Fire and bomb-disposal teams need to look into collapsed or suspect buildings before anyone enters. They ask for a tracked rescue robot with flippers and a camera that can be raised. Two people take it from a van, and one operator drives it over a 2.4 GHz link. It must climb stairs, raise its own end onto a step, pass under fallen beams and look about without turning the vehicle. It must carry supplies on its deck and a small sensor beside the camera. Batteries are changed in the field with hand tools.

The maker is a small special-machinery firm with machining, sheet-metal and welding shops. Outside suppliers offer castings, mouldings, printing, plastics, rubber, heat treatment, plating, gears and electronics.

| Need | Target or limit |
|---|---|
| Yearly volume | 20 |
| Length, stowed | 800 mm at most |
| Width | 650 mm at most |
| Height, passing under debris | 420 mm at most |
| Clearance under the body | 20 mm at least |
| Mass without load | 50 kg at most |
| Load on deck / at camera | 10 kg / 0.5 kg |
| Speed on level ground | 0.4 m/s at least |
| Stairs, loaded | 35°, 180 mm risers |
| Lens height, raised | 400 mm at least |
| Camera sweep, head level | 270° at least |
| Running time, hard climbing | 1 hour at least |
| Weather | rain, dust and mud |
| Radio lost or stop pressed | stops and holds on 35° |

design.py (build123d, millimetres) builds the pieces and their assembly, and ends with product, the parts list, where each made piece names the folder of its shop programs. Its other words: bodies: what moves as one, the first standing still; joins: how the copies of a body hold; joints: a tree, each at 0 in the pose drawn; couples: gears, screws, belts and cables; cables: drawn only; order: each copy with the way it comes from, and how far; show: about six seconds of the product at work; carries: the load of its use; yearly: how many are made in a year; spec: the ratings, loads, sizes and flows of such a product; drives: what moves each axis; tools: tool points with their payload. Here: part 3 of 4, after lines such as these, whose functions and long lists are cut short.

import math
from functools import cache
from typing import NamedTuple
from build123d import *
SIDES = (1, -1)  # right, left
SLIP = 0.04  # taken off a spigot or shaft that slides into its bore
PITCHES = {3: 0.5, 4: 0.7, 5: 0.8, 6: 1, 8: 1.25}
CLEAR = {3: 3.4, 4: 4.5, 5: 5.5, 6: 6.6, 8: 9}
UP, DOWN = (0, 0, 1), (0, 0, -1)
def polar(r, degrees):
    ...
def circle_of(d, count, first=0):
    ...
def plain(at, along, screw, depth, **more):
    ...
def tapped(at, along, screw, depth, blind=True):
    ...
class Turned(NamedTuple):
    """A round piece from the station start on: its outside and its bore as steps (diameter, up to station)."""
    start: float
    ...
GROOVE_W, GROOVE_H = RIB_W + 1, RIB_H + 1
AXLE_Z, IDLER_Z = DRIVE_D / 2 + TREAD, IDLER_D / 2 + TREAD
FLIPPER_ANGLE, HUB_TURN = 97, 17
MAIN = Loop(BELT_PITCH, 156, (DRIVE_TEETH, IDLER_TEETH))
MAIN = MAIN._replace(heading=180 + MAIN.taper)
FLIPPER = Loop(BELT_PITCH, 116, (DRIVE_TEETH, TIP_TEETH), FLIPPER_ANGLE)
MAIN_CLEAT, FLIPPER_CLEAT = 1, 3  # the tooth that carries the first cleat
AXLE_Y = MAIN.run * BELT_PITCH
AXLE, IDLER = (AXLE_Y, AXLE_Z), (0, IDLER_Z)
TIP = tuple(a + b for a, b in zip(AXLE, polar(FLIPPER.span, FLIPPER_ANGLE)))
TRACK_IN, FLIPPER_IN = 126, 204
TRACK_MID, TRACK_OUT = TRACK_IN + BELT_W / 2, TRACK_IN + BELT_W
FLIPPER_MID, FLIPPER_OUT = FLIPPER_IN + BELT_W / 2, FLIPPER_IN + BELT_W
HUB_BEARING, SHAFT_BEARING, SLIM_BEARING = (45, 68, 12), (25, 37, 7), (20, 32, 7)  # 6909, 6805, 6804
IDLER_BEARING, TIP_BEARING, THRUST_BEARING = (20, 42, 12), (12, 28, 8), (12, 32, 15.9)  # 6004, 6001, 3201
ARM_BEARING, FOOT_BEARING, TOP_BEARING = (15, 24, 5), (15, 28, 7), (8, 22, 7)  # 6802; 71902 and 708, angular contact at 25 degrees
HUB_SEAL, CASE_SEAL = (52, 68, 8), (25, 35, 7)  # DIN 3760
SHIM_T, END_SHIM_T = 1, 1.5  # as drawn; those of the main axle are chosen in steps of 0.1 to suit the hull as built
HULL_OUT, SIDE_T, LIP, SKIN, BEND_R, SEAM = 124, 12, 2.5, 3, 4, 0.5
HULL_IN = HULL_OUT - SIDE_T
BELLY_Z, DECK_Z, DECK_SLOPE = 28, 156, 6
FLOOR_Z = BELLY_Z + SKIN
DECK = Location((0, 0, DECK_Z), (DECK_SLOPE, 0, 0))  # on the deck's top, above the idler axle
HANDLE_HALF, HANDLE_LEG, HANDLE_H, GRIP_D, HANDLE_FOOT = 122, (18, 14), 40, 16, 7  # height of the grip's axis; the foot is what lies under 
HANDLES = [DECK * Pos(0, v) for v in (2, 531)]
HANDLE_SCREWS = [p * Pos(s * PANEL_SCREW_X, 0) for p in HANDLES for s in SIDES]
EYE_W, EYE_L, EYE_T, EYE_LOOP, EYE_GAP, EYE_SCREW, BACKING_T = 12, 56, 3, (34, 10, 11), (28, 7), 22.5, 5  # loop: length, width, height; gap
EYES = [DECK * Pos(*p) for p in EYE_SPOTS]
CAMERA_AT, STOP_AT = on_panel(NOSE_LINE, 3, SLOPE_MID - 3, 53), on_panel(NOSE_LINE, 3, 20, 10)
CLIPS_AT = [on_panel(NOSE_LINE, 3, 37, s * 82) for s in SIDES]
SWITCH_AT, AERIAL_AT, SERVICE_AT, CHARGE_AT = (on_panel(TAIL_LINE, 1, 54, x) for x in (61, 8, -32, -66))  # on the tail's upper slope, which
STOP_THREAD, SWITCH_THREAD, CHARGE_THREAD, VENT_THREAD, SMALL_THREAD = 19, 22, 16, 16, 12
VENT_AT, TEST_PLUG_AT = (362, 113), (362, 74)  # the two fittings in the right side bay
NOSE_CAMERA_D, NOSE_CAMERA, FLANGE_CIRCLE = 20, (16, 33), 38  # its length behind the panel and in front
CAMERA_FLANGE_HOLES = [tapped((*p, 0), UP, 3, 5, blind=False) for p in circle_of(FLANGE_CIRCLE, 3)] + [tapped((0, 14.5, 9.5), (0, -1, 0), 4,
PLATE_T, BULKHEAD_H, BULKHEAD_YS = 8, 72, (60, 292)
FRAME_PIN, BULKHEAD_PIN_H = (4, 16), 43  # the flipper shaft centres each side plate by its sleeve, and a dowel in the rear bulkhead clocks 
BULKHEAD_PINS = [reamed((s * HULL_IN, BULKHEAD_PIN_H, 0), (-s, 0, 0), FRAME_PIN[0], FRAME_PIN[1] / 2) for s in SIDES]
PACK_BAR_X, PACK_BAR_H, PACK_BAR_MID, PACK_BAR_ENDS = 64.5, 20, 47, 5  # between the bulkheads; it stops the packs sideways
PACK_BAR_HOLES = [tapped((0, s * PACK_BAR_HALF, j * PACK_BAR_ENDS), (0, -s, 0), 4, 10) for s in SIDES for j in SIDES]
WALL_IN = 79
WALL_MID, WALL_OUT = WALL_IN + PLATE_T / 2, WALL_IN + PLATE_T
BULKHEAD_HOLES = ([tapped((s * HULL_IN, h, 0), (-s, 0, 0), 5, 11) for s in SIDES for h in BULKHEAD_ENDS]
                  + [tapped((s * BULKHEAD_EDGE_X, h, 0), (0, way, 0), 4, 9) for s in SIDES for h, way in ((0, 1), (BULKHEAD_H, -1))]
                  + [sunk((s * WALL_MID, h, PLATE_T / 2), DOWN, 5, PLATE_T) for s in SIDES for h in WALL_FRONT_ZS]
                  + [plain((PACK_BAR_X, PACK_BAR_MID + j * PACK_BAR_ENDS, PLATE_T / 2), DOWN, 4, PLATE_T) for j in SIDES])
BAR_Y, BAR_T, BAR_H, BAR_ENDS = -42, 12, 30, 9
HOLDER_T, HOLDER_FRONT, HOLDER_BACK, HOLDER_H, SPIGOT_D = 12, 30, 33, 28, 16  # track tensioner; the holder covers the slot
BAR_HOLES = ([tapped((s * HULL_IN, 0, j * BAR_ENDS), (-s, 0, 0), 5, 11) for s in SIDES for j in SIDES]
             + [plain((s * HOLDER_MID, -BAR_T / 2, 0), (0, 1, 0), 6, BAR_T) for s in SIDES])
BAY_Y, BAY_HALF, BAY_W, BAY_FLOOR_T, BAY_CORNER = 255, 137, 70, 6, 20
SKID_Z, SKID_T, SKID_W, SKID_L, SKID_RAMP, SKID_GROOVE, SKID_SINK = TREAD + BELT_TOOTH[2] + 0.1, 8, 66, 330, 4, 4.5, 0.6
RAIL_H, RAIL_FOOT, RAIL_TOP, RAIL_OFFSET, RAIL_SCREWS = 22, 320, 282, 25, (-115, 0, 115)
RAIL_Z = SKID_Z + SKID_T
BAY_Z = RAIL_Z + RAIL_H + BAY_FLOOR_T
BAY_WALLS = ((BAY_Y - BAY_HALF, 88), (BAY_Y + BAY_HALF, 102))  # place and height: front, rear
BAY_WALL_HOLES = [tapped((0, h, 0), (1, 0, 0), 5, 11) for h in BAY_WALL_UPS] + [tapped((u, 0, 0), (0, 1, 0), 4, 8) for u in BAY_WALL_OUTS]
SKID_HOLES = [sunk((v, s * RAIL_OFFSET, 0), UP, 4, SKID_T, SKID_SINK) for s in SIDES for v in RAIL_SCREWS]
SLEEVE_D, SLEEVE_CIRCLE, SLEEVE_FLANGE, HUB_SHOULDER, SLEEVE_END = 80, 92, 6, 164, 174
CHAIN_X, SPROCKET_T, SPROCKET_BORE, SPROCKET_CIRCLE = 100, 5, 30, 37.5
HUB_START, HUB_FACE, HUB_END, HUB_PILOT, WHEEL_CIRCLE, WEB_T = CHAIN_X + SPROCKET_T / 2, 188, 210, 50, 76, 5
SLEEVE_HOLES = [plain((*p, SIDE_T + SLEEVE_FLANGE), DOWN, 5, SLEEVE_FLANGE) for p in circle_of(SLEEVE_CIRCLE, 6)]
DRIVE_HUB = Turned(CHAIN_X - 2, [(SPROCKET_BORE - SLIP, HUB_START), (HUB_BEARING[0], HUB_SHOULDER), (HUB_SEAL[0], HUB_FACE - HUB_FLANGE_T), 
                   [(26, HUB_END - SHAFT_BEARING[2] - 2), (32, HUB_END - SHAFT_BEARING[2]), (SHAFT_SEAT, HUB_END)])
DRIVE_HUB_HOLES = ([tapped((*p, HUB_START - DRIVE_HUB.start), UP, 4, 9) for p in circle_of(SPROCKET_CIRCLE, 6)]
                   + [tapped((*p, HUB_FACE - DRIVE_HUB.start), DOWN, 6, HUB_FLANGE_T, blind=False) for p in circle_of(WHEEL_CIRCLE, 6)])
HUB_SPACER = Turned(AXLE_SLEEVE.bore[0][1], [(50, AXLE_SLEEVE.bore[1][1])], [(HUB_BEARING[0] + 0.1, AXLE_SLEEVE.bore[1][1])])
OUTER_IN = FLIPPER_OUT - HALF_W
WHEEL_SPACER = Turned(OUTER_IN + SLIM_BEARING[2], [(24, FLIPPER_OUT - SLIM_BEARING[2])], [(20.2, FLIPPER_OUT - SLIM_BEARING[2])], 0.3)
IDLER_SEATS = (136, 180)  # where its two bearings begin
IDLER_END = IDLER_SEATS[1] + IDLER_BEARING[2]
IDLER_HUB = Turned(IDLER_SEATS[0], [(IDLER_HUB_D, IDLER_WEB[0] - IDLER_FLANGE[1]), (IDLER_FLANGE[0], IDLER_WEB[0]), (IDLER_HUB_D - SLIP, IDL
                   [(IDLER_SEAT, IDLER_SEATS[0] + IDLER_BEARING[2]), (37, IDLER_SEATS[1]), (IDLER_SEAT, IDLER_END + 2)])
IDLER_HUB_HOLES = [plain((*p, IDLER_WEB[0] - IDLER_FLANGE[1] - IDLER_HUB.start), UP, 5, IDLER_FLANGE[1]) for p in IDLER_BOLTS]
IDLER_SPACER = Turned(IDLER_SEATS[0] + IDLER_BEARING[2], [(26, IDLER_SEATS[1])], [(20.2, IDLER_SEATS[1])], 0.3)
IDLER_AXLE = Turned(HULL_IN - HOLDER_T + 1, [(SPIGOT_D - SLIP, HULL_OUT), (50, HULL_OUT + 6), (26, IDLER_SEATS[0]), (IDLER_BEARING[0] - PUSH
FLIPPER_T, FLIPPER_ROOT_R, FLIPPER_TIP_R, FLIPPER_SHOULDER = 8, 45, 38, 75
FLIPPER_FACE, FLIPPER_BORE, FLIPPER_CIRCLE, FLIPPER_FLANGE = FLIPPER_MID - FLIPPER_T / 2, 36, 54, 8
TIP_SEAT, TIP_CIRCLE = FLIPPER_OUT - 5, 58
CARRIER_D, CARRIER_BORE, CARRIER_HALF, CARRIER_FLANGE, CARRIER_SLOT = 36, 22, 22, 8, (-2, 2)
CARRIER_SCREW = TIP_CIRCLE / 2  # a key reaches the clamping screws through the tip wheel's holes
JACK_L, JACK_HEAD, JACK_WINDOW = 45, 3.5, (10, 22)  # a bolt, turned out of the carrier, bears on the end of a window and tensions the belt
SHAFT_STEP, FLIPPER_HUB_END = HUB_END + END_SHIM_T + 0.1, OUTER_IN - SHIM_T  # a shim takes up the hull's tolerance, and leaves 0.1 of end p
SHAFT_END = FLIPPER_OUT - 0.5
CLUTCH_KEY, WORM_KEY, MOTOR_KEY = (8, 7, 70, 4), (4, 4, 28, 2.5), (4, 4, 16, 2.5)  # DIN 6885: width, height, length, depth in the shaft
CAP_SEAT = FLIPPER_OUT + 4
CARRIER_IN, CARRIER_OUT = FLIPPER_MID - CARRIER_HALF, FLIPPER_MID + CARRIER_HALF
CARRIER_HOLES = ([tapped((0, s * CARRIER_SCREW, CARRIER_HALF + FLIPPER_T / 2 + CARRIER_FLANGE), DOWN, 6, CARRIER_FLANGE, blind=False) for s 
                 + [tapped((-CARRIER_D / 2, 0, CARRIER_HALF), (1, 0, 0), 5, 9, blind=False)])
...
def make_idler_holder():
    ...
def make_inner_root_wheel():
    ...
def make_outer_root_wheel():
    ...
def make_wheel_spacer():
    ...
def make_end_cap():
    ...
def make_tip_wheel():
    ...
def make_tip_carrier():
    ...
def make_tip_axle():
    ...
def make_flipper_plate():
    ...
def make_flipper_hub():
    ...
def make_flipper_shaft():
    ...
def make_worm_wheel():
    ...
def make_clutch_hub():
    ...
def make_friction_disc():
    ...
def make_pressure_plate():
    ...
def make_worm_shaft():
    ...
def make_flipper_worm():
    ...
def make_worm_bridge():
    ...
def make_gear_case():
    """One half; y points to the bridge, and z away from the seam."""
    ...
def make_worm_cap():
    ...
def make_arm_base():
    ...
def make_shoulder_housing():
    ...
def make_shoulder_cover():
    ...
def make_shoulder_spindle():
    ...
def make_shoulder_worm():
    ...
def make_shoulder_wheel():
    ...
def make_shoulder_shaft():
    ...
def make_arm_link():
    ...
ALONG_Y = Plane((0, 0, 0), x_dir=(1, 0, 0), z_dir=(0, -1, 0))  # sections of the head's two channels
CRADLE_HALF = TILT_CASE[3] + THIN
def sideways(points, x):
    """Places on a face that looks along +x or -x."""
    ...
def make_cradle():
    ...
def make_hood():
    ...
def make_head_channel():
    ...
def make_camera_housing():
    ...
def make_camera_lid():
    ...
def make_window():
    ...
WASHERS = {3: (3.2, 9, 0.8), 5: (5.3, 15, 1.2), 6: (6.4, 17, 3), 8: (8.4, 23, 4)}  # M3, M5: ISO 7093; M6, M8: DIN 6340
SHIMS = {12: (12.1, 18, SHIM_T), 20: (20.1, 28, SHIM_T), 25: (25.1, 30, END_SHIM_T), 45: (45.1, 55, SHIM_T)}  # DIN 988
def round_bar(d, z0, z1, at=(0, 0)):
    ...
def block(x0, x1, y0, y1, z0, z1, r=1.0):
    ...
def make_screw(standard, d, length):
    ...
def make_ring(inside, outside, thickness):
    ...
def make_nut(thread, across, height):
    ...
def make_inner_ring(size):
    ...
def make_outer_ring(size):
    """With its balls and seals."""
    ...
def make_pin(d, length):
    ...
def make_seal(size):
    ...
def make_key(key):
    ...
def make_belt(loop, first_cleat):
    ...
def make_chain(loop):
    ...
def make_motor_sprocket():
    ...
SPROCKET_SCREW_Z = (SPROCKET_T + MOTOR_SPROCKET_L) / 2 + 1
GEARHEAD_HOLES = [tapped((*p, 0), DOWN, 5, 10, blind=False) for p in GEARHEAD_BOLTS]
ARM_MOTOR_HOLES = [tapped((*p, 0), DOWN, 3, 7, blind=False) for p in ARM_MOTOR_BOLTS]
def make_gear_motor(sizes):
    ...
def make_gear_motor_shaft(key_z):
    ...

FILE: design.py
def make_shoulder_motor():
    d, length = ARM_MOTOR
    with BuildPart() as body:
        round_bar(ARM_MOTOR_PILOT - SLIP, 0, 2)
        round_bar(d, -34, 0)
        round_bar(d - 1, 12 - length, -34)
        round_bar(d - 4, -length, 12 - length)
        bore(ARM_MOTOR_SHAFT[0] + 0.1, -14.1, 2)
        drill(ARM_MOTOR_HOLES)
    return body.part


def make_shoulder_motor_shaft():
    d, length, flat = ARM_MOTOR_SHAFT
    with BuildPart() as shaft:
        round_bar(d, -14, length)
        with Locations((flat - d / 2 + 2, 0, length)):
            Box(4, d, 30, mode=Mode.SUBTRACT)
    return shaft.part


def make_disc_spring():
    with BuildPart() as spring:
        revolve(revolved([(SPRING_D / 2, 0), (SPRING_D / 2, SPRING_T), (SPRING_BORE / 2, SPRING_FITTED), (SPRING_BORE / 2, SPRING_FITTED - SPRING_T)]), Axis.Z)
    return spring.part


def make_ring_nut():
    d, height = RING_NUT
    with BuildPart() as nut:
        round_bar(d, 0, height)
        bore(NUT_THREAD, 0, height)
        with PolarLocations(d / 2, 4):
            Box(5, 6, 3 * height, mode=Mode.SUBTRACT)
    return nut.part


ENCODER_HOLES = [tapped((ENCODER_RING[0] / 2, 0, ENCODER_RING[1] / 2), (-1, 0, 0), 4, 13, blind=False)]


def make_encoder_ring():
    return turned(Turned(0, [ENCODER_RING], [(SHAFT_BEARING[0] + SLIP, ENCODER_RING[1])]), ENCODER_HOLES)


READER_HOLES = [plain((0, z - AXLE_Z, 0), UP, 3, READER[2]) for _, z in WALL_READER]


def make_encoder_reader():
    with BuildPart() as reader:
        block(-READER[0] / 2, READER[0] / 2, -READER[1] / 2, READER[1] / 2, 0, READER[2], 2)
        drill(READER_HOLES)
    return reader.part


ARM_READER_HOLES = [tapped((*p, 0), UP, 3, ARM_READER[2], blind=False) for p in ARM_READER_SCREWS]


def make_tolerance_ring():
    inside, outside, width = TOLERANCE_RING
    return make_ring(inside - LINK_PRESS, outside + LINK_PRESS, width)


def make_shoulder_reader():
    return turned(Turned(0, [(ARM_READER[0], ARM_READER[2])], [(ARM_READER[1], ARM_READER[2])], 0.3), ARM_READER_HOLES)


TILT_CASE_HOLES = [tapped((*p, s * TILT_CASE[3]), (0, 0, -s), 3, 6, blind=False) for s in SIDES for p in TILT_FIXINGS]
TILT_HORN_HOLES = [tapped((*p, s * LINK_IN), (0, 0, -s), 3, 6, blind=False) for s in SIDES for p in TILT_BOLTS]
PAN_CASE_HOLES = [tapped((*p, -HORN_H - PAN_CASE[3]), UP, 3, 6, blind=False) for p in PAN_FIXINGS]
PAN_HORN_HOLES = [tapped((*p, 0), DOWN, 3, 6, blind=False) for p in PAN_BOLTS]


def servo_socket(place):
    """Adds a socket's shroud to the part being built, at a place whose z points out of the case."""
    wide, high, proud = SERVO_SOCKET
    with Locations(place):
        Box(wide, high, 2 * proud)
        Box(wide - 1.6, high - 1.6, 2 * proud, mode=Mode.SUBTRACT)


def make_tilt_servo():
    front, back, high, wide = TILT_CASE
    with BuildPart() as case:
        block(front, back, -high, high, -wide, wide, 5)
        bore(12.1, -wide, wide)
        for s in SIDES:
            bore(TILT_HORN + 0.2, s * (LINK_IN - 7.1), s * wide)
        for socket in (HARNESS_SOCKET, TILT_SOCKET):
            servo_socket(Plane((back, *socket[::-1]), x_dir=UP, z_dir=(1, 0, 0)).location)
        drill(TILT_CASE_HOLES)
    return case.part


def make_tilt_horn():
    with BuildPart() as horn:
        round_bar(12, -LINK_IN, LINK_IN)
        for s in SIDES:
            round_bar(TILT_HORN, s * (LINK_IN - 7), s * LINK_IN)
        drill(TILT_HORN_HOLES)
    return horn.part


def make_pan_servo():
    front, back, wide, high = PAN_CASE
    with BuildPart() as case:
        block(-wide, wide, front, back + 1, -HORN_H - high, -HORN_H, 4)
        bore(PAN_BORE + 3.1, -HORN_H - high, 0)
        bore(PAN_HORN + 0.2, -8.1, 0)
        bore(PAN_BORE + 6.1, -30.1, -26.9)
        servo_socket(Plane((PAN_SOCKET[0], back + 1, PAN_SOCKET[1] - PAN_H), x_dir=UP, z_dir=(0, 1, 0)).location)
        drill(PAN_CASE_HOLES)
    return case.part


def make_pan_horn():
    with BuildPart() as horn:
        round_bar(PAN_HORN, -8, 0)
        round_bar(PAN_BORE + 3, -PAN_TUBE, 0)
        round_bar(PAN_BORE + 6, -30, -27)
        bore(PAN_BORE, -PAN_TUBE, 0)
        drill(PAN_HORN_HOLES)
    return horn.part


def make_pack():
    with BuildPart() as pack:
        block(-PACK[0] / 2, PACK[0] / 2, -PACK[1] / 2, PACK[1] / 2, 0, PACK[2], 3)
        block(PACK[0] / 2 - 2, PACK[0] / 2 + 6, -8, 8, PACK_SOCKET_H - 4.5, PACK_SOCKET_H + 4.5)  # XT60 socket
    return pack.part


def terminals(name):
    (length, width, _), names, _ = MODULES[name]
    return {t: ((k + 0.5) * length / len(names) - length / 2, (width - TERMINAL_W) / 2) for k, t in enumerate(names)}


def make_module(name):
    """A case with a fixing ear at each end, and a row of terminals and keyed sockets along its back."""
    length, width, height = MODULES[name][0]
    half = min(length / len(terminals(name)) / 2 - 0.4, 8)
    with BuildPart() as module:
        block(-length / 2 - 2 * EAR + 1, length / 2 + 2 * EAR - 1, -width / 2, width / 2, 0, SKIN, 2)
        block(-length / 2, length / 2, -width / 2, width / 2 - 8, 0, height, 2)
        for x, _ in terminals(name).values():
            block(x - half, x + half, width / 2 - TERMINAL_W, width / 2, 0, TERMINAL_H, 0.5)
        pierce([(s * (length / 2 + EAR - 0.5), 0) for s in SIDES], CLEAR[3])
    return module.part


def make_panel_part(thread, behind, steps, passage=0):
    """A fitting that a nut holds in a panel; steps: (diameter, up to) in front of it."""
    with BuildPart() as part:
        revolve(Pos(0, 0, -behind) * section(Turned(-behind, [(thread, 0), *steps], [(passage, steps[-1][1])] if passage else [], 1)), Axis.Z)
    return part.part


def make_main_switch():
    with BuildPart() as switch:
        add(make_panel_part(SWITCH_THREAD, 34, [(32, 6)]))
        block(-16, 16, -3.5, 3.5, 6, 20, 3)
    return switch.part


def make_nose_camera():
    back, front = NOSE_CAMERA
    with BuildPart() as camera:
        round_bar(NOSE_CAMERA_D, -back, front)
        chamfer(camera.edges().filter_by(GeomType.CIRCLE), 1)
        bore(12, front - 2, front)
    return camera.part


HEAD_CAMERA_HOLES = [tapped((*p, 0), UP, 3, 6, blind=False) for p in CAMERA_SCREWS]
VIDEO_HOLES = [tapped((u, v - VIDEO_V, 0), DOWN, 3, 6, blind=False) for u, v in VIDEO_SCREWS]


def make_head_camera():
    back, front, height, width = HEAD_CAMERA
    with BuildPart() as camera:
        block(back, front, LENS_Z - height / 2, LENS_Z + height / 2, 0, width, 2)
        with Locations(Location((front, LENS_Z, SHELL_W / 2), (0, 90, 0))):
            Cylinder(14, 22)
        drill(HEAD_CAMERA_HOLES)
    return camera.part


def make_video_unit():
    with BuildPart() as unit:
        extrude(ALONG_Y * oblong(-VIDEO[0] / 2, VIDEO[0] / 2, -VIDEO[2], 0, 2.5), VIDEO[1] / 2, both=True)
        drill(VIDEO_HOLES)
    return unit.part


def make_lashing_eye():
    length, width, height = EYE_LOOP
    with BuildPart() as eye:
        block(-EYE_W / 2, EYE_W / 2, -EYE_L / 2, EYE_L / 2, 0, EYE_T, 3)
        block(-width / 2, width / 2, -length / 2, length / 2, 0, height)
        Box(2 * EYE_W, EYE_GAP[0], 2 * EYE_GAP[1], mode=Mode.SUBTRACT)  # for the strap
        pierce([(0, s * EYE_SCREW) for s in SIDES], CLEAR[4])
    return eye.part


def make_standoff(length):
    return make_nut(4, 7, length)


TRAY_GROMMET, CRADLE_GROMMET, GROMMET_LIP = (25, TRAY_HOLE[2], 15, SKIN), (16, CRADLE_WINDOWS[0][2], 8, THIN), 2  # outside, hole, bore, panel


def make_grommet(outside, hole, inside, panel):
    with BuildPart() as grommet:
        round_bar(outside, 0, GROMMET_LIP)
        round_bar(outside, -panel - GROMMET_LIP, -panel)
        fillet(grommet.edges().filter_by(GeomType.CIRCLE), 0.8)
        round_bar(hole, -panel, 0)
        bore(inside, -panel - GROMMET_LIP, GROMMET_LIP)
    return grommet.part


CLIP_T, CLIP_W, CLIP_REACH, CLIP_R = 2, 9, 10, 4  # foot, width, from the screw to the cable, outside of the eye


def make_cable_clip(eye=5.6, screw=3):
    with BuildPart() as clip:
        block(-CLIP_W / 2, CLIP_REACH, -CLIP_W / 2, CLIP_W / 2, 0, CLIP_T, 2)
        with Locations(Location((CLIP_REACH, 0, CLIP_R), (90, 0, 0))):
            Cylinder(CLIP_R, CLIP_W)
            Cylinder(eye / 2, CLIP_W, mode=Mode.SUBTRACT)
        pierce([(0, 0)], CLEAR[screw])
    return clip.part


# ======== Where each copy lies; of a pair, the right one comes first


def across(side, x, at, turn=0.0):
    """A frame on an axle at station x: z points outward, and x to the angle turn."""
    return Plane((side * x, *at), x_dir=(0, *polar(1, turn)), z_dir=(side, 0, 0)).location


def pair(x, at, turn=0.0):
    return [across(s, x, at, turn) for s in SIDES]


def at_each(frames, places):
    return [f * (p if isinstance(p, Location) else Pos(*p)) for f in frames for p in places]


def heads(frames, holes, grip=0.0):
    """Screws for these holes, their heads grip in front of the mouths."""
    return at_each(frames, [Plane(Vector(h.at) - Vector(h.along) * grip, z_dir=-Vector(h.along)).location for h in holes])


def lifted(frames, z):
    return at_each(frames, [(0, 0, z)])


def behind(frames, z):
    return at_each(frames, [Pos(0, 0, -z) * Rot(180, 0, 0)])


IDLER_TURN, TIP_TURN, MOTOR_TURNS = MAIN.follower(HUB_TURN), FLIPPER.follower(HUB_TURN), [c.follower(HUB_TURN) for c in CHAINS]
SHAFT = across(1, 0, AXLE, FLIPPER_ANGLE)
WORM = Plane((0, *WORM_AT), x_dir=(0, *polar(1, 90 + WORM_SLOPE)), z_dir=(0, *polar(1, WORM_SLOPE))).location
BRIDGE = across(1, 0, WORM_AT, WORM_SLOPE)
WALLS = [Pos(x, 0, 0) * SIDE_VIEW for x in (WALL_IN, -WALL_OUT)]
WALL_CLIPS = [Plane((s * WALL_IN, *WALL_CLIP), x_dir=UP, z_dir=(-s, 0, 0)).location for s in SIDES]
BULKHEADS = [Pos(0, y, FLOOR_Z) * ALONG_Y.location for y in BULKHEAD_YS]
BAR, PACK_BAR, HATCH_AT = Pos(0, BAR_Y, IDLER_Z), Pos(PACK_BAR_X, sum(BULKHEAD_YS) / 2, FLOOR_Z + PACK_BAR_MID), Pos(0, 0, HATCH_TOP - HATCH_T)
CASES = at_each([across(1, 0, AXLE, WORM_SLOPE)], [Rot(0, 0, 0), Rot(0, 180, 0)])
CARRIER_CLAMPS = behind(at_each(pair(FLIPPER_FACE, TIP, FLIPPER_ANGLE), [(0, s * CARRIER_SCREW) for s in SIDES]), 0)
BAY_WALLS_AT = [[Plane((s * HULL_OUT, y, BAY_Z), x_dir=(s, 0, 0), z_dir=(0, -s, 0)).location for s in SIDES] for y, _ in BAY_WALLS]
BAY_FLOORS = [Location((s * HULL_OUT, BAY_Y, BAY_Z), (0, 0, 90 - 90 * s)) for s in SIDES]
SKIDS = [Location((s * TRACK_MID, BAY_Y, SKID_Z), (0, 0, 90)) for s in SIDES]
SLEEVES, HUBS = pair(HULL_IN, AXLE), pair(DRIVE_HUB.start, AXLE, HUB_TURN)
IDLER_HUBS = pair(IDLER_HUB.start, IDLER, IDLER_TURN)
TRACK_MOTORS = [across(s, WALL_IN, at) for s, at in zip(SIDES, MOTORS)]
MOTOR_SHAFTS = [across(s, WALL_IN, at, turn) for s, at, turn in zip(SIDES, MOTORS, MOTOR_TURNS)]
MOTOR_SPROCKETS = lifted(MOTOR_SHAFTS, CHAIN_X - SPROCKET_T / 2 - WALL_IN)
FLIPPERS, CARRIERS = pair(FLIPPER_MID, AXLE, FLIPPER_ANGLE), pair(CARRIER_IN, TIP, FLIPPER_ANGLE)
TIP_ENDS = at_each(pair(FLIPPER_MID, TIP, TIP_TURN), [Rot(0, 0, 0), Rot(180, 0, 0)])  # outward and inward from each flipper plate
READER_AT = across(1, WALL_IN - READER[2], (AXLE_Y + READER_R, AXLE_Z))
BASE = DECK * Pos(ARM_X, SHOULDER_V)
HOUSING, ARM = across(1, ARM_X, SHOULDER, DECK_SLOPE), across(1, ARM_X, SHOULDER, ARM_ANGLE)
ARM_ENDS = at_each([ARM], [Rot(0, 0, 0), Rot(180, 0, 0)])
UPRIGHT = HOUSING * Plane((ARM_CENTRES, 0, 0), x_dir=(1, 0, 0), z_dir=(0, 1, 0)).location
ARM_WORM = UPRIGHT * Rot(0, 0, (DECK_SLOPE - ARM_ANGLE) * ARM_TEETH)
NECK, TILT_SERVO, TILT_OUTPUT = Pos(ARM_X, *TILT), across(1, ARM_X, TILT), across(1, ARM_X, TILT, ARM_ANGLE)
LINK_SEATS = at_each(lifted(ARM_ENDS, LINK_IN + LINK_T), [(s, 0) for s in LINK_POSTS])
LINK_CLIPS = at_each(LINK_SEATS[2:], [Rot(0, 0, -90)])  # the harness is clipped under both screws of the left link and one of the cradle
CLIP_HOLE = TILT_CASE_HOLES[-1]
CRADLE_CLIP = TILT_SERVO * Plane(CLIP_HOLE.at, x_dir=(0, 1, 0), z_dir=DOWN).offset(THIN + CLIP_SPACER[2]).location
SHELL = HEAD * Pos(SHELL_X, 0, 0) * SIDE_VIEW
VIDEO_AT = HEAD * Pos(0, VIDEO_V, CHANNEL_TOP - THIN)
TRAY = Pos(0, 0, TRAY_Z + SKIN)
FITTINGS = {  # name: what it is, its place, thread and pitch, the panel's thickness, length behind, shape in front, cable passage, finish, grams
    "Stop button": ("latching stop button 19 mm, 2 NC, 24 V 3 A", STOP_AT, (STOP_THREAD, 1), SKIN, 30, [(22, 2), (17, 3.5)], 0, "black plastic", 28),
    "Main switch": ("battery isolator switch 22 mm, 48 V 60 A", SWITCH_AT, (SWITCH_THREAD, 1.5), SKIN, 34, [(32, 20)], 0, "black plastic", 60),
    "Charge socket": ("charging socket GX16, 2 pins 7 A, with cap", CHARGE_AT, (CHARGE_THREAD, 1), SKIN, 14, [(22, 2), (19, 7)], 0, "black plastic", 16),
    "Service socket": ("service socket M12, 4 pins", SERVICE_AT, (SMALL_THREAD, 1), SKIN, 12, [(16, 2), (12, 7)], 0, "nickel", 12),
    "Breather": ("membrane vent M16 x 1.5", across(1, HULL_OUT, VENT_AT), (VENT_THREAD, 1.5), SIDE_T - POCKET_DEPTH, 10, [(22, 2), (19, 7)], 0, "black plastic", 8),
    "Test plug": ("blanking plug M12 x 1.5 with O-ring", across(1, HULL_OUT, TEST_PLUG_AT), (SMALL_THREAD, 1.5), SIDE_T - POCKET_DEPTH, 9, [(16, 2), (12, 7)], 0, "nickel", 12),  # for the hull's leak test
    "Aerial": ("puck aerial 2.4 GHz, stud M12", AERIAL_AT, (SMALL_THREAD, 1), SKIN, 12, [(44, 5), (38, 9)], 0, "black plastic", 35),
    "Deck gland": ("cable gland M12 x 1.5, cable 3 to 6.5 mm", DECK * Pos(*GLAND_AT), (SMALL_THREAD, 1.5), SKIN, 8, [(17, 4), (15, 15)], 6, "nickel", 14),
    "Head gland": ("flanged cable gland M16 x 1.5, cable 3.5 to 7 mm", SHELL * HEAD_GLAND_AT * Pos(0, 0, GLAND_BOSS[1]), (GLAND_THREAD, 1.5), SHELL_WALL + GLAND_BOSS[1], 10, [(32, 4), (21, 12)], 5, "dark grey steel", 38),
    "Head lamp": ("LED lamp 12 V 1 W, M12", SHELL * LAMP_AT, (SMALL_THREAD, 1), SHELL_WALL, 12, [(16, 3)], 0, "clear", 6),
}
NUT_H = 3
BEARINGS = {  # name: number, size, places
    "Hub bearing": ("6909", HUB_BEARING, [across(s, x, AXLE) for s in SIDES for x in (HULL_IN, HUB_SHOULDER - HUB_BEARING[2])]),
    "Shaft bearing": ("6805", SHAFT_BEARING, pair(HUB_END - SHAFT_BEARING[2], AXLE)),
    "Wall bearing": ("6805", SHAFT_BEARING, at_each(WALLS, [(*AXLE, PLATE_T - SHAFT_BEARING[2])])),
    "Root bearing": ("6804", SLIM_BEARING, [across(s, x, AXLE) for s in SIDES for x in (OUTER_IN, FLIPPER_OUT - SLIM_BEARING[2])]),
    "Idler bearing": ("6004", IDLER_BEARING, [across(s, x, IDLER) for s in SIDES for x in IDLER_SEATS]),
    "Tip bearing": ("6001", TIP_BEARING, lifted(TIP_ENDS, TIP_COLLAR)),
    "Thrust bearing": ("3201", THRUST_BEARING, lifted([WORM], THRUST_AT)),
    "Worm bearing": ("6804", SLIM_BEARING, lifted([WORM], WORM_SEAT - SLIM_BEARING[2])),
    "Shoulder bearing": ("6802", ARM_BEARING, lifted(ARM_ENDS, CAVITY_HALF)),
    "Foot bearing": ("71902", FOOT_BEARING, lifted([UPRIGHT], -AXIS_H)),
    "Top bearing": ("708", TOP_BEARING, lifted([UPRIGHT], WORM_TOP)),
}
SCREWS = {  # name: standard, thread, length, places
    "Nose screw": ("ISO7380", 3, 8, PANEL_SCREWS["nose"]),
    "Tail screw": ("ISO7380", 3, 8, PANEL_SCREWS["tail"]),
    "Deck screw": ("ISO7380", 3, 8, PANEL_SCREWS["deck"]),
    "Handle screw": ("ISO4762", 4, 16, lifted(HANDLE_SCREWS, HANDLE_FOOT)),
    "Eye screw": ("ISO7380", 4, 12, at_each(EYES, [(0, s * EYE_SCREW, EYE_T) for s in SIDES])),
    "Belly screw": ("ISO7380", 3, 8, [p for p in PANEL_SCREWS["belly"] if p not in UNDER_HATCH]),
    "Floor screw": ("ISO7380", 4, 10, FLOOR_SCREWS),
    "Hatch screw": ("ISO10642", 4, 16, heads([HATCH_AT], HATCH_HOLES[:4])),
    "Hatch side screw": ("ISO10642", 3, 14, heads([HATCH_AT], HATCH_HOLES[4:])),

    "Pack bar screw": ("ISO7380", 4, 16, heads([PACK_BAR], PACK_BAR_HOLES, PLATE_T)),
    "Cross screw": ("ISO10642", 5, 20, [across(s, HULL_OUT, p) for s in SIDES for p in SIDE_CROSS]),
    "Wall screw": ("ISO10642", 5, 16, heads(BULKHEADS[1:], [h for h in BULKHEAD_HOLES if h.sink])),
    "Bay screw": ("ISO4762", 5, 16, behind([across(s, HULL_IN + BAY_SEAT[1], p) for s in SIDES for p in SIDE_BAY], 0)),
    "Bay floor screw": ("ISO7380", 4, 12, heads([w[k] for k in range(2) for w in BAY_WALLS_AT], [h for h in BAY_WALL_HOLES if h.d == 4], BAY_FLOOR_T)),
    "Skid screw": ("ISO10642", 4, 35, heads(SKIDS, SKID_HOLES, -SKID_SINK)),
    "Sleeve screw": ("ISO4762", 5, 16, heads(SLEEVES, SLEEVE_HOLES)),
    "Sprocket screw": ("ISO4762", 4, 12, heads(HUBS, DRIVE_HUB_HOLES[:6], SPROCKET_T)),
    "Wheel screw": ("ISO4762", 6, 30, heads(HUBS, DRIVE_HUB_HOLES[6:], FLIPPER_IN + WEB_T - HUB_FACE)),
    "Motor screw": ("ISO4017", 5, 16, heads(TRACK_MOTORS, GEARHEAD_HOLES, PLATE_T + WASHERS[5][2])),  # a spanner reaches them behind the chain
    "Sprocket set screw": ("ISO4026", 4, 6, at_each(MOTOR_SPROCKETS, [Location((0, MOTOR_SHAFT[0] / 2 + 6, SPROCKET_SCREW_Z), (-90, 0, 0))])),
    "Idler screw": ("ISO4762", 5, 16, heads(IDLER_HUBS, IDLER_HUB_HOLES)),
    "Idler bolt": ("ISO4017", 8, 20, pair(IDLER_END + WASHERS[8][2], IDLER)),
    "Holder bolt": ("ISO4017", 8, 20, behind(pair(HULL_IN - HOLDER_T, IDLER), WASHERS[8][2])),
    "Draw screw": ("ISO4762", 6, 35, heads([BAR], [h for h in BAR_HOLES if not h.tapped])),
    "Hub screw": ("ISO4762", 6, 16, behind(at_each(FLIPPERS, circle_of(FLIPPER_CIRCLE, 6, 30)), FLIPPER_T / 2 + FLIPPER_FLANGE)),
    "Carrier screw": ("ISO4762", 6, 20, lifted(CARRIER_CLAMPS, WASHERS[6][2])),
    "Tension bolt": ("ISO4017", 5, JACK_L, heads(CARRIERS, CARRIER_HOLES[-1:], JACK_L - (CARRIER_D - CARRIER_BORE) / 2)),
    "Tip screw": ("ISO7380", 6, 12, lifted(TIP_ENDS, TIP_SEAT - FLIPPER_MID + WASHERS[6][2])),
    "Cap screw": ("ISO4762", 8, 20, pair(CAP_SEAT, AXLE)),
    "Clutch set screw": ("ISO4026", 6, 8, heads(lifted([SHAFT], CLUTCH_HUB.start), CLUTCH_HOLES, SHAFT_BEARING[0] / 2 + 8 - CLUTCH_HOLES[0].at[1])),
    "Encoder set screw": ("ISO4026", 4, 10, heads(lifted([SHAFT], ENCODER_X), ENCODER_HOLES, SHAFT_BEARING[0] / 2 + 10 - ENCODER_RING[0] / 2)),
    "Bridge screw": ("ISO4017", 6, 16, heads([BRIDGE], [h for h in BRIDGE_HOLES if h.tapped], PLATE_T)),
    "Tie bolt": ("ISO4762", 5, 120, at_each(lifted([WORM], BRIDGE_BACK + WORM_CAP_T), GEARHEAD_BOLTS)),
    "Worm screw": ("ISO7380", 6, 12, lifted([WORM], BRIDGE_BACK + WASHERS[6][2])),
    "Case screw": ("TAPPING", 2.9, 13, at_each(CASES, [Location((w, CASE_TOP + BRIDGE_FLOOR, x), (-90, 0, 0)) for w, x in CASE_SCREWS])),
    "Case bolt": ("ISO4762", 4, 16, at_each(lifted(CASES[:1], CASE_EAR_T), CASE_EARS)),
    "Reader screw": ("ISO4762", 3, 20, heads([READER_AT], READER_HOLES)),
    "Tray screw": ("ISO7380", 4, 10, at_each([TRAY], BULKHEAD_FIXINGS)),
    "Module screw": ("ISO7380", 3, 6, at_each(lifted([TRAY], SKIN), MODULE_SCREWS)),
    "Board screw": ("ISO7380", 3, 10, at_each(lifted([TRAY], BOARD_LIFT + BOARD[2]), BOARD_SCREWS)),
    "Flange screw": ("ISO7380", 3, 8, heads([CAMERA_AT], CAMERA_FLANGE_HOLES[:3], SKIN)),
    "Camera set screw": ("ISO4026", 4, 4, heads([CAMERA_AT], CAMERA_FLANGE_HOLES[3:], NOSE_CAMERA_D / 2 + 4 - CAMERA_FLANGE_HOLES[3].at[1])),
    "Clip screw": ("ISO7380", 3, 8, CLIPS_AT),
    "Wall clip screw": ("ISO7380", 3, 8, lifted(WALL_CLIPS, CLIP_T)),
    "Base screw": ("ISO7380", 5, 12, heads([BASE], BASE_HOLES[:4], SKIN)),
    "Anchor screw": ("ISO10642", 3, 20, heads([BASE], ANCHOR_HOLES)),
    "Housing screw": ("ISO4762", 4, 12, heads([BASE], BASE_HOLES[4:8], -FOOT_SEAT[1])),
    "Arm motor screw": ("ISO4762", 3, 12, heads([BASE], BASE_HOLES[8:], -ARM_MOTOR_SEAT[1])),
    "Worm set screw": ("ISO4026", 4, 5, heads(lifted([ARM_WORM], -AXIS_H), SPINDLE_HOLES, ARM_MOTOR_SHAFT[2] - ARM_MOTOR_SHAFT[0] / 2 + 5 - SPINDLE_COLLAR / 2)),
    "Shoulder reader screw": ("ISO10642", 3, 12, heads([HOUSING], READER_WALL_HOLES)),
    "Cover screw": ("ISO10642", 3, 12, heads([HOUSING], COVER_HOLES)),
    "Shoulder screw": ("ISO7380", 5, 10, lifted(ARM_ENDS, LINK_IN + LINK_T + WASHERS[5][2])),
    "Link screw": ("ISO7380", 4, 12, LINK_SEATS[:2]),
    "Link clip screw": ("ISO4762", 4, 16, lifted(LINK_CLIPS, CLIP_T)),
    "Horn screw": ("ISO7380", 3, 8, heads([TILT_OUTPUT], TILT_HORN_HOLES, LINK_T)),
    "Cradle screw": ("ISO7380", 3, 6, heads([TILT_SERVO], [h for h in TILT_CASE_HOLES if h != CLIP_HOLE], THIN)),
    "Cradle clip screw": ("ISO4762", 3, 20, lifted([CRADLE_CLIP], CLIP_T + WASHERS[3][2])),
    "Pan screw": ("ISO7380", 3, 6, heads([PAN], PAN_CASE_HOLES, THIN)),
    "Hood screw": ("ISO4762", 3, 10, heads([PAN], PAN_HORN_HOLES, HOOD_SEAT[1])),
    "Channel screw": ("TAPPING", 2.9, 9.5, at_each([HEAD], [p for s in SIDES for p in sideways(HOOD_SCREWS, s * HEAD_HALF)])),
    "Video screw": ("ISO7380", 3, 6, heads([VIDEO_AT], VIDEO_HOLES, THIN)),
    "Post screw": ("ISO7380", 4, 6, at_each([SHELL], POSTS) + behind(at_each([SHELL], POSTS), POST_L + 2 * THIN)),
    "Camera screw": ("ISO7380", 3, 6, heads([SHELL], HEAD_CAMERA_HOLES, THIN)),
    "Lid screw": ("TAPPING", 2.9, 9.5, behind(at_each([SHELL], SHELL_SCREWS), THIN)),
    "Mount screw": ("TAPPING", 2.9, 9.5, at_each([SHELL], MOUNTS_AT)),
}
PLACES = {
    "Right side plate": [Pos(HULL_IN, 0, 0) * SIDE_VIEW],
    "Left side plate": [Pos(-HULL_IN, 0, 0) * SIDE_VIEW],
    "Nose panel": [SIDE_VIEW],
    "Tail panel": [SIDE_VIEW],
    "Deck": lifted([DECK], -SKIN),
    "Handle": HANDLES,
    "Lashing eye": EYES,
    "Eye backing": lifted(EYES, -SKIN - BACKING_T),
    "Belly": [SIDE_VIEW],
    "Bulkhead": BULKHEADS,
    "Frame pin": heads(BULKHEADS[1:], BULKHEAD_PINS, -FRAME_PIN[1] / 2),
    "Pack bar": [PACK_BAR],
    "Nose bar": [BAR],
    "Right inner wall": WALLS[:1],
    "Left inner wall": WALLS[1:],
    "Camera flange": [CAMERA_AT],
    "Nose camera": [CAMERA_AT],
    "Cable clip": at_each(behind(CLIPS_AT, SKIN), [Rot(0, 0, -90)]),
    "Clip nut": behind(CLIPS_AT, SKIN + CLIP_T),
    "Wall clip": WALL_CLIPS,
    "Front bay wall": BAY_WALLS_AT[0],
    "Rear bay wall": BAY_WALLS_AT[1],
    "Bay floor": BAY_FLOORS,
    "Rail": [across(1, s * (TRACK_MID + j * RAIL_OFFSET), (BAY_Y, RAIL_Z)) for s in SIDES for j in SIDES],
    "Skid": SKIDS,
    "Axle sleeve": SLEEVES,
    "Hub seal": pair(SLEEVE_END - HUB_SEAL[2], AXLE),
    "Drive hub": HUBS,
    "Sprocket spacer": pair(HUB_START, AXLE),
    "Hub shim": pair(HULL_IN - SHIM_T, AXLE),
    "Hub spacer": pair(HUB_SPACER.start, AXLE),
    "Axle sprocket": pair(HUB_START - SPROCKET_T, AXLE, HUB_TURN),
    "Track motor": TRACK_MOTORS,
    "Motor washer": heads(TRACK_MOTORS, GEARHEAD_HOLES, PLATE_T),
    "Track motor shaft": MOTOR_SHAFTS,
    "Motor sprocket": MOTOR_SPROCKETS,
    "Right chain": [across(1, CHAIN_X, AXLE, CHAINS[0].heading)],
    "Left chain": [across(1, -CHAIN_X, AXLE, CHAINS[1].heading)],
    "Drive wheel": pair(TRACK_IN, AXLE, HUB_TURN),
    "Idler wheel": pair(TRACK_IN, IDLER, IDLER_TURN),
    "Idler hub": IDLER_HUBS,
    "Idler spacer": pair(IDLER_SPACER.start, IDLER),
    "Idler axle": pair(IDLER_AXLE.start, IDLER),
    "Idler holder": pair(HULL_IN - HOLDER_T, IDLER),
    "Idler washer": pair(IDLER_END, IDLER),
    "Holder washer": behind(pair(HULL_IN - HOLDER_T, IDLER), 0),
    "Main belt": [across(1, s * TRACK_MID, AXLE, MAIN.heading) for s in SIDES],
    "Flipper belt": [across(1, s * FLIPPER_MID, AXLE, FLIPPER.heading) for s in SIDES],
    "Flipper shaft": lifted([SHAFT], -SHAFT_END),
    "Clutch key": [SHAFT * key_seat(CLUTCH_KEY, SHAFT_BEARING[0], CLUTCH_KEY_X).location],
    "End shim": pair(HUB_END, AXLE),
    "Flipper hub": pair(SHAFT_STEP, AXLE, FLIPPER_ANGLE),
    "Flipper plate": FLIPPERS,
    "Inner root wheel": pair(FLIPPER_IN, AXLE, HUB_TURN),
    "Outer root wheel": pair(OUTER_IN, AXLE, HUB_TURN),
    "Root shim": pair(OUTER_IN - SHIM_T, AXLE),
    "Wheel spacer": pair(WHEEL_SPACER.start, AXLE),
    "End cap": pair(FLIPPER_OUT, AXLE),
    "Tip carrier": CARRIERS,
    "Carrier washer": CARRIER_CLAMPS,
    "Tip axle": pair(FLIPPER_MID - TIP_AXLE_HALF, TIP),
    "Tip shim": lifted(TIP_ENDS, CARRIER_HALF),
    "Tip wheel": lifted(TIP_ENDS, GROOVE_W / 2),
    "Tip washer": lifted(TIP_ENDS, TIP_SEAT - FLIPPER_MID),
    "Clutch hub": lifted([SHAFT], CLUTCH_HUB.start),
    "Friction disc": at_each([SHAFT], [(0, 0, -LINING_OUT), (0, 0, WHEEL_W / 2)]),
    "Worm wheel": [across(1, -WHEEL_W / 2, AXLE, 90 + WORM_SLOPE)],
    "Pressure plate": lifted([SHAFT], LINING_OUT),
    "Disc spring": at_each([SHAFT], [Location((0, 0, SPRINGS_FROM + (k + k % 2) * SPRING_FITTED), (180 * (k % 2), 0, 0)) for k in range(SPRINGS)]),
    "Ring nut": lifted([SHAFT], NUT_AT),
    "Encoder ring": lifted([SHAFT], ENCODER_X),
    "Encoder reader": [READER_AT],
    "Worm bridge": [BRIDGE],
    "Bridge pin": heads([BRIDGE], BRIDGE_PINS, PLATE_T - BRIDGE_PIN[1]),
    "Gear case": CASES,
    "Case seal": lifted(CASES, CASE_SEAL_AT),
    "Case nut": at_each(lifted(CASES[1:], CASE_EAR_T), CASE_EARS),
    "Worm shaft": lifted([WORM], WORM_SHAFT.start),
    "Worm key": [WORM * key_seat(WORM_KEY, THRUST_BEARING[0], WORM_KEY_AT).location],
    "Worm shim": lifted([WORM], WORM_TO),
    "Flipper worm": lifted([WORM], FLIPPER_WORM.start),
    "Worm washer": lifted([WORM], BRIDGE_BACK),
    "Worm cap": lifted([WORM], BRIDGE_BACK),
    "Flipper motor": lifted([WORM], BRIDGE_FRONT),
    "Flipper motor shaft": lifted([WORM], BRIDGE_FRONT),
    "Battery hatch": [HATCH_AT],
    "Hatch gasket": [Pos(0, 0, HATCH_TOP)],
    "Battery cradle": [Pos(0, 0, HATCH_TOP)],
    "Battery pack": [Pos(PACK_X, y, FLOOR_Z) for y in PACK_YS],
    "Battery pad": [Pos(PACK_X, y, z) for z in (FLOOR_Z + PACK[2], HATCH_TOP) for y in PACK_YS],
    "Tray": [Pos(0, 0, TRAY_Z)],
    "Grommet": [TRAY * Pos(*TRAY_HOLE[:2])],
    "Board spacer": at_each([TRAY], BOARD_SCREWS),
    "Control board": [TRAY * Pos(*BOARD_AT, BOARD_LIFT)],
    "Arm base": [BASE],
    "Shoulder motor": lifted([UPRIGHT], -AXIS_H - BASE_T),
    "Shoulder motor shaft": lifted([ARM_WORM], -AXIS_H - BASE_T),
    "Shoulder spindle": lifted([ARM_WORM], -AXIS_H),
    "Shoulder worm": lifted([ARM_WORM], WORM_FOOT),
    "Spindle shim": lifted([ARM_WORM], WORM_END),
    "Worm pin": at_each([ARM_WORM], [Location((-WORM_PIN[1] / 2, 0, WORM_PIN_H), (0, 90, 0))]),
    "Housing pin": heads([HOUSING], HOUSING_PIN_HOLES, -HOUSING_PIN_IN),
    "Shoulder housing": [HOUSING],
    "Shoulder cover": [HOUSING],
    "Shoulder shaft": lifted([ARM], SHOULDER_SHAFT.start),
    "Tolerance ring": lifted([ARM], TOLERANCE_RING_AT),
    "Shoulder wheel": lifted([ARM], SHOULDER_WHEEL.start),
    "Shoulder ring": lifted([ARM], SHAFT_COLLAR - ARM_RING[1]),
    "Shoulder reader": lifted([HOUSING], -CAVITY_HALF),
    "Arm link": lifted(ARM_ENDS, LINK_IN),
    "Shoulder washer": lifted(ARM_ENDS, LINK_IN + LINK_T),
    "Link post": at_each([ARM], [(s, 0, -LINK_IN) for s in LINK_POSTS]),
    "Tilt servo": [TILT_SERVO],
    "Tilt horn": [TILT_OUTPUT],
    "Cradle": [NECK],
    "Cradle grommet": at_each([NECK], sideways([CRADLE_WINDOWS[0][:2]], -CRADLE_HALF)),
    "Harness clip": [*LINK_CLIPS, CRADLE_CLIP],
    "Clip spacer": lifted([CRADLE_CLIP], -CLIP_SPACER[2]),
    "Clip washer": lifted([CRADLE_CLIP], CLIP_T),
    "Pan servo": [PAN],
    "Pan horn": [PAN],
    "Hood": [HEAD],
    "Head channel": [HEAD],
    "Video unit": [VIDEO_AT],
    "Camera post": at_each([SHELL], [(*p, -THIN - POST_L) for p in POSTS]),
    "Camera lid": lifted([SHELL], -THIN),
    "Camera housing": [SHELL],
    "Head camera": [SHELL],
    "Window": lifted([SHELL * WINDOW_AT], 0.5 - WINDOW[1]),
    **{name: at_each([TRAY], places) for name, (*_, places) in MODULES.items()},
    **{name: [f[1]] for name, f in FITTINGS.items()},
    **{name + " nut": behind([f[1]], f[3]) for name, f in FITTINGS.items()},
    **{f"{name} {ring} ring": b[2] for name, b in BEARINGS.items() for ring in ("inner", "outer")},
    **{name: s[3] for name, s in SCREWS.items()},
}


def copies(name, part):
    return [place * part for place in PLACES[name]]


def screws(name):
    return copies(name, make_screw(*SCREWS[name][:3]))


def inner_rings(name):
    return copies(name + " inner ring", make_inner_ring(BEARINGS[name][1]))


def outer_rings(name):
    return copies(name + " outer ring", make_outer_ring(BEARINGS[name][1]))


def fitting(name):
    _, _, (thread, _), _, length, steps, passage, *_ = FITTINGS[name]
    return copies(name, make_panel_part(thread, length, steps, passage))


def fitting_nut(name):
    thread = FITTINGS[name][2][0]
    return copies(name + " nut", make_nut(thread, thread + 3, NUT_H))


if __name__ == "__main__":
    assembly = Compound(children=[
        *copies("Right side plate", make_right_side_plate()),  # Right side plate
        *copies("Left side plate", make_left_side_plate()),  # Left side plate
        *copies("Nose panel", make_nose_panel()),  # Nose panel
        *copies("Tail panel", make_tail_panel()),  # Tail panel
        *copies("Deck", make_deck()),  # Deck
        *copies("Handle", make_handle()),  # Handle
        *copies("Lashing eye", make_lashing_eye()),  # Lashing eye
        *copies("Eye backing", make_eye_backing()),  # Eye backing
        *copies("Belly", make_belly()),  # Belly
        *copies("Bulkhead", make_bulkhead()),  # Bulkhead
        *copies("Frame pin", make_pin(*FRAME_PIN)),  # Frame pin
        *copies("Pack bar", make_pack_bar()),  # Pack bar
        *copies("Nose bar", make_nose_bar()),  # Nose bar
        *copies("Right inner wall", make_right_inner_wall()),  # Right inner wall
        *copies("Left inner wall", make_left_inner_wall()),  # Left inner wall
        *copies("Camera flange", make_camera_flange()),  # Camera flange

        *copies("Nose camera", make_nose_camera()),  # Nose camera
        *copies("Cable clip", make_cable_clip()),  # Cable clip
        *copies("Clip nut", make_nut(3, 5.5, 2.4)),  # Clip nut
        *copies("Wall clip", make_cable_clip()),  # Wall clip
        *copies("Front bay wall", make_front_bay_wall()),  # Front bay wall
        *copies("Rear bay wall", make_rear_bay_wall()),  # Rear bay wall
        *copies("Bay floor", make_bay_floor()),  # Bay floor
        *copies("Rail", make_rail()),  # Rail
        *copies("Skid", make_skid()),  # Skid
        *copies("Axle sleeve", make_axle_sleeve()),  # Axle sleeve
        *copies("Hub seal", make_seal(HUB_SEAL)),  # Hub seal
        *copies("Drive hub", make_drive_hub()),  # Drive hub
        *copies("Sprocket spacer", make_sprocket_spacer()),  # Sprocket spacer
        *copies("Hub shim", make_ring(*SHIMS[45])),  # Hub shim
        *copies("Hub spacer", make_hub_spacer()),  # Hub spacer
        *copies("Axle sprocket", make_axle_sprocket()),  # Axle sprocket
        *copies("Track motor", make_gear_motor(TRACK_MOTOR)),  # Track motor
        *copies("Motor washer", make_ring(*WASHERS[5])),  # Motor washer
        *copies("Track motor shaft", make_gear_motor_shaft(MOTOR_KEY_Z)),  # Track motor shaft
        *copies("Motor sprocket", make_motor_sprocket()),  # Motor sprocket
        *copies("Right chain", make_chain(CHAINS[0])),  # Right chain
        *copies("Left chain", make_chain(CHAINS[1])),  # Left chain
        *copies("Drive wheel", make_drive_wheel()),  # Drive wheel
        *copies("Idler wheel", make_idler_wheel()),  # Idler wheel
        *copies("Idler hub", make_idler_hub()),  # Idler hub
        *copies("Idler spacer", make_idler_spacer()),  # Idler spacer
        *copies("Idler axle", make_idler_axle()),  # Idler axle
        *copies("Idler holder", make_idler_holder()),  # Idler holder
        *copies("Idler washer", make_ring(*WASHERS[8])),  # Idler washer
        *copies("Holder washer", make_ring(*WASHERS[8])),  # Holder washer
        *copies("Main belt", make_belt(MAIN, MAIN_CLEAT)),  # Main belt
        *copies("Flipper belt", make_belt(FLIPPER, FLIPPER_CLEAT)),  # Flipper belt
        *copies("Flipper shaft", make_flipper_shaft()),  # Flipper shaft
        *copies("Clutch key", make_key(CLUTCH_KEY)),  # Clutch key
        *copies("End shim", make_ring(*SHIMS[25])),  # End shim
        *copies("Flipper hub", make_flipper_hub()),  # Flipper hub
        *copies("Flipper plate", make_flipper_plate()),  # Flipper plate
        *copies("Inner root wheel", make_inner_root_wheel()),  # Inner root wheel
        *copies("Outer root wheel", make_outer_root_wheel()),  # Outer root wheel
        *copies("Root shim", make_ring(*SHIMS[20])),  # Root shim
        *copies("Wheel spacer", make_wheel_spacer()),  # Wheel spacer
        *copies("End cap", make_end_cap()),  # End cap
        *copies("Tip carrier", make_tip_carrier()),  # Tip carrier
        *copies("Carrier washer", make_ring(*WASHERS[6])),  # Carrier washer
        *copies("Tip axle", make_tip_axle()),  # Tip axle
        *copies("Tip shim", make_ring(*SHIMS[12])),  # Tip shim
        *copies("Tip wheel", make_tip_wheel()),  # Tip wheel
        *copies("Tip washer", make_ring(*WASHERS[6])),  # Tip washer
        *copies("Clutch hub", make_clutch_hub()),  # Clutch hub
        *copies("Friction disc", make_friction_disc()),  # Friction disc
        *copies("Worm wheel", make_worm_wheel()),  # Worm wheel
        *copies("Pressure plate", make_pressure_plate()),  # Pressure plate
        *copies("Disc spring", make_disc_spring()),  # Disc spring
        *copies("Ring nut", make_ring_nut()),  # Ring nut
        *copies("Encoder ring", make_encoder_ring()),  # Encoder ring
        *copies("Encoder reader", make_encoder_reader()),  # Encoder reader
        *copies("Worm bridge", make_worm_bridge()),  # Worm bridge
        *copies("Bridge pin", make_pin(*BRIDGE_PIN)),  # Bridge pin
        *copies("Gear case", make_gear_case()),  # Gear case
        *copies("Case seal", make_seal(CASE_SEAL)),  # Case seal
        *copies("Case nut", make_nut(4, 7, 3.2)),  # Case nut
        *copies("Worm shaft", make_worm_shaft()),  # Worm shaft
        *copies("Worm key", make_key(WORM_KEY)),  # Worm key
        *copies("Worm shim", make_ring(*SHIMS[12])),  # Worm shim
        *copies("Flipper worm", make_flipper_worm()),  # Flipper worm
        *copies("Worm washer", make_ring(*WASHERS[6])),  # Worm washer
        *copies("Worm cap", make_worm_cap()),  # Worm cap
        *copies("Flipper motor", make_gear_motor(FLIPPER_MOTOR)),  # Flipper motor
        *copies("Flipper motor shaft", make_gear_motor_shaft(WORM_KEY_Z)),  # Flipper motor shaft
        *copies("Battery hatch", make_battery_hatch()),  # Battery hatch
        *copies("Hatch gasket", make_hatch_gasket()),  # Hatch gasket
        *copies("Battery cradle", make_battery_cradle()),  # Battery cradle
        *copies("Battery pack", make_pack()),  # Battery pack
        *copies("Battery pad", make_battery_pad()),  # Battery pad
        *copies("Tray", make_tray()),  # Tray
        *copies("Grommet", make_grommet(*TRAY_GROMMET)),  # Grommet
        *copies("Board spacer", make_ring(3.2, 6, BOARD_LIFT)),  # Board spacer
        *copies("Control board", make_control_board()),  # Control board
        *copies("Arm base", make_arm_base()),  # Arm base
        *copies("Shoulder motor", make_shoulder_motor()),  # Shoulder motor
        *copies("Shoulder motor shaft", make_shoulder_motor_shaft()),  # Shoulder motor shaft
        *copies("Shoulder spindle", make_shoulder_spindle()),  # Shoulder spindle
        *copies("Worm pin", make_pin(*WORM_PIN)),  # Worm pin
        *copies("Housing pin", make_pin(*HOUSING_PIN)),  # Housing pin
        *copies("Shoulder worm", make_shoulder_worm()),  # Shoulder worm
        *copies("Spindle shim", make_ring(*SPINDLE_SHIM)),  # Spindle shim
        *copies("Shoulder housing", make_shoulder_housing()),  # Shoulder housing
        *copies("Shoulder cover", make_shoulder_cover()),  # Shoulder cover
        *copies("Shoulder shaft", make_shoulder_shaft()),  # Shoulder shaft
        *copies("Tolerance ring", make_tolerance_ring()),  # Tolerance ring
        *copies("Shoulder wheel", make_shoulder_wheel()),  # Shoulder wheel
        *copies("Shoulder ring", make_ring(TOLERANCE_RING[0] + SLIP, *ARM_RING)),  # Shoulder ring
        *copies("Shoulder reader", make_shoulder_reader()),  # Shoulder reader
        *copies("Arm link", make_arm_link()),  # Arm link
        *copies("Shoulder washer", make_ring(*WASHERS[5])),  # Shoulder washer
        *copies("Link post", make_standoff(2 * LINK_IN)),  # Link post
        *copies("Tilt servo", make_tilt_servo()),  # Tilt servo
        *copies("Tilt horn", make_tilt_horn()),  # Tilt horn
        *copies("Cradle", make_cradle()),  # Cradle
        *copies("Cradle grommet", make_grommet(*CRADLE_GROMMET)),  # Cradle grommet
        *copies("Harness clip", make_cable_clip(HARNESS_D, 4)),  # Harness clip
        *copies("Clip spacer", make_ring(*CLIP_SPACER)),  # Clip spacer
        *copies("Clip washer", make_ring(*WASHERS[3])),  # Clip washer
        *copies("Pan servo", make_pan_servo()),  # Pan servo
        *copies("Pan horn", make_pan_horn()),  # Pan horn
        *copies("Hood", make_hood()),  # Hood
        *copies("Head channel", make_head_channel()),  # Head channel
        *copies("Video unit", make_video_unit()),  # Video unit
        *copies("Camera post", make_standoff(POST_L)),  # Camera post
        *copies("Camera lid", make_camera_lid()),  # Camera lid
        *copies("Camera housing", make_camera_housing()),  # Camera housing
        *copies("Head camera", make_head_camera()),  # Head camera
        *copies("Window", make_window()),  # Window
        *copies("Motor driver", make_module("Motor driver")),  # Motor driver
        *copies("Converter", make_module("Converter")),  # Converter
        *copies("Radio", make_module("Radio")),  # Radio
        *copies("Contactor", make_module("Contactor")),  # Contactor
        *copies("Fuse holder", make_module("Fuse holder")),  # Fuse holder
        *copies("Charge fuse", make_module("Charge fuse")),  # Charge fuse
        *copies("Power block", make_module("Power block")),  # Power block
        *fitting("Stop button"),  # Stop button
        *copies("Main switch", make_main_switch()),  # Main switch
        *fitting("Charge socket"),  # Charge socket
        *fitting("Service socket"),  # Service socket
        *fitting("Breather"),  # Breather
        *fitting("Test plug"),  # Test plug
        *fitting("Aerial"),  # Aerial
        *fitting("Deck gland"),  # Deck gland
        *fitting("Head gland"),  # Head gland
        *fitting("Head lamp"),  # Head lamp
        *fitting_nut("Stop button"),  # Stop button nut
        *fitting_nut("Main switch"),  # Main switch nut
        *fitting_nut("Charge socket"),  # Charge socket nut
        *fitting_nut("Service socket"),  # Service socket nut
        *fitting_nut("Breather"),  # Breather nut
        *fitting_nut("Test plug"),  # Test plug nut
        *fitting_nut("Aerial"),  # Aerial nut
        *fitting_nut("Deck gland"),  # Deck gland nut
        *fitting_nut("Head gland"),  # Head gland nut
        *fitting_nut("Head lamp"),  # Head lamp nut
        *inner_rings("Hub bearing"),  # Hub bearing inner ring
        *outer_rings("Hub bearing"),  # Hub bearing outer ring
        *inner_rings("Shaft bearing"),  # Shaft bearing inner ring
        *outer_rings("Shaft bearing"),  # Shaft bearing outer ring
        *inner_rings("Wall bearing"),  # Wall bearing inner ring
        *outer_rings("Wall bearing"),  # Wall bearing outer ring
        *inner_rings("Root bearing"),  # Root bearing inner ring
        *outer_rings("Root bearing"),  # Root bearing outer ring
        *inner_rings("Idler bearing"),  # Idler bearing inner ring
        *outer_rings("Idler bearing"),  # Idler bearing outer ring
        *inner_rings("Tip bearing"),  # Tip bearing inner ring
        *outer_rings("Tip bearing"),  # Tip bearing outer ring
        *inner_rings("Thrust bearing"),  # Thrust bearing inner ring
        *outer_rings("Thrust bearing"),  # Thrust bearing outer ring
        *inner_rings("Worm bearing"),  # Worm bearing inner ring
        *outer_rings("Worm bearing"),  # Worm bearing outer ring
        *inner_rings("Shoulder bearing"),  # Shoulder bearing inner ring
        *outer_rings("Shoulder bearing"),  # Shoulder bearing outer ring
        *inner_rings("Foot bearing"),  # Foot bearing inner ring
        *outer_rings("Foot bearing"),  # Foot bearing outer ring
        *inner_rings("Top bearing"),  # Top bearing inner ring
        *outer_rings("Top bearing"),  # Top bearing outer ring
        *screws("Nose screw"),  # Nose screw
        *screws("Tail screw"),  # Tail screw
        *screws("Deck screw"),  # Deck screw
        *screws("Handle screw"),  # Handle screw
        *screws("Eye screw"),  # Eye screw
        *screws("Belly screw"),  # Belly screw
        *screws("Floor screw"),  # Floor screw
        *screws("Hatch screw"),  # Hatch screw
        *screws("Hatch side screw"),  # Hatch side screw
        *screws("Pack bar screw"),  # Pack bar screw
        *screws("Cross screw"),  # Cross screw
        *screws("Wall screw"),  # Wall screw
        *screws("Bay screw"),  # Bay screw
        *screws("Bay floor screw"),  # Bay floor screw
        *screws("Skid screw"),  # Skid screw
        *screws("Sleeve screw"),  # Sleeve screw
        *screws("Sprocket screw"),  # Sprocket screw
        *screws("Wheel screw"),  # Wheel screw
        *screws("Motor screw"),  # Motor screw
        *screws("Sprocket set screw"),  # Sprocket set screw
        *screws("Idler screw"),  # Idler screw
        *screws("Idler bolt"),  # Idler bolt
        *screws("Holder bolt"),  # Holder bolt
        *screws("Draw screw"),  # Draw screw
        *screws("Hub screw"),  # Hub screw
        *screws("Carrier screw"),  # Carrier screw
        *screws("Tension bolt"),  # Tension bolt
        *screws("Tip screw"),  # Tip screw
        *screws("Cap screw"),  # Cap screw
        *screws("Clutch set screw"),  # Clutch set screw
        *screws("Encoder set screw"),  # Encoder set screw
        *screws("Bridge screw"),  # Bridge screw
        *screws("Tie bolt"),  # Tie bolt
        *screws("Worm screw"),  # Worm screw
        *screws("Case screw"),  # Case screw
        *screws("Case bolt"),  # Case bolt
        *screws("Reader screw"),  # Reader screw
        *screws("Tray screw"),  # Tray screw
        *screws("Module screw"),  # Module screw
        *screws("Board screw"),  # Board screw
        *screws("Flange screw"),  # Flange screw
        *screws("Camera set screw"),  # Camera set screw
        *screws("Clip screw"),  # Clip screw
        *screws("Wall clip screw"),  # Wall clip screw
        *screws("Base screw"),  # Base screw
        *screws("Anchor screw"),  # Anchor screw
        *screws("Housing screw"),  # Housing screw
        *screws("Arm motor screw"),  # Arm motor screw
        *screws("Worm set screw"),  # Worm set screw
        *screws("Shoulder reader screw"),  # Shoulder reader screw
        *screws("Cover screw"),  # Cover screw
        *screws("Shoulder screw"),  # Shoulder screw
        *screws("Link screw"),  # Link screw
        *screws("Link clip screw"),  # Link clip screw
        *screws("Horn screw"),  # Horn screw
        *screws("Cradle screw"),  # Cradle screw
        *screws("Cradle clip screw"),  # Cradle clip screw
        *screws("Pan screw"),  # Pan screw
        *screws("Hood screw"),  # Hood screw
        *screws("Channel screw"),  # Channel screw
        *screws("Video screw"),  # Video screw
        *screws("Post screw"),  # Post screw
        *screws("Camera screw"),  # Camera screw
        *screws("Lid screw"),  # Lid screw
        *screws("Mount screw"),  # Mount screw
    ])


# ======== The product


def every(*names):
    return [f"{name}-{k + 1}" for name in names for k in range(len(PLACES[name]))]


def of_side(k, *names):
    """The right (0) or the left (1) half of these pieces' copies."""
    return [copy for name in names for n in [len(PLACES[name]) // 2] for copy in every(name)[k * n:(k + 1) * n]]


def place_of(copy):
    name, _, number = copy.rpartition("-")
    return PLACES[name][int(number) - 1]


def axis_of(copy, local=UP):
    """One of a copy's own directions, in the robot's frame."""
    place = place_of(copy)
    return [round(v, 5) + 0 for v in (place * Pos(*local)).position - place.position]


def point(frame, *p):
    return [round(v, 3) for v in (frame * Pos(*p)).position]


def female(holes):
    return [{"male": False, "d": h.d, "pitch": PITCHES[h.d], "from": list(h.at), "to": list(Vector(h.at) + Vector(h.along) * h.depth)} for h in holes]


def thread(male, d, pitch, z0, z1):
    return [{"male": male, "d": d, "pitch": pitch, "from": [0, 0, z0], "to": [0, 0, z1]}]


def bought(name, material, finish, grams=None, **more):
    return {"bought": name, "material": material, "finish": finish, **({"grams": grams} if grams else {}), **more}
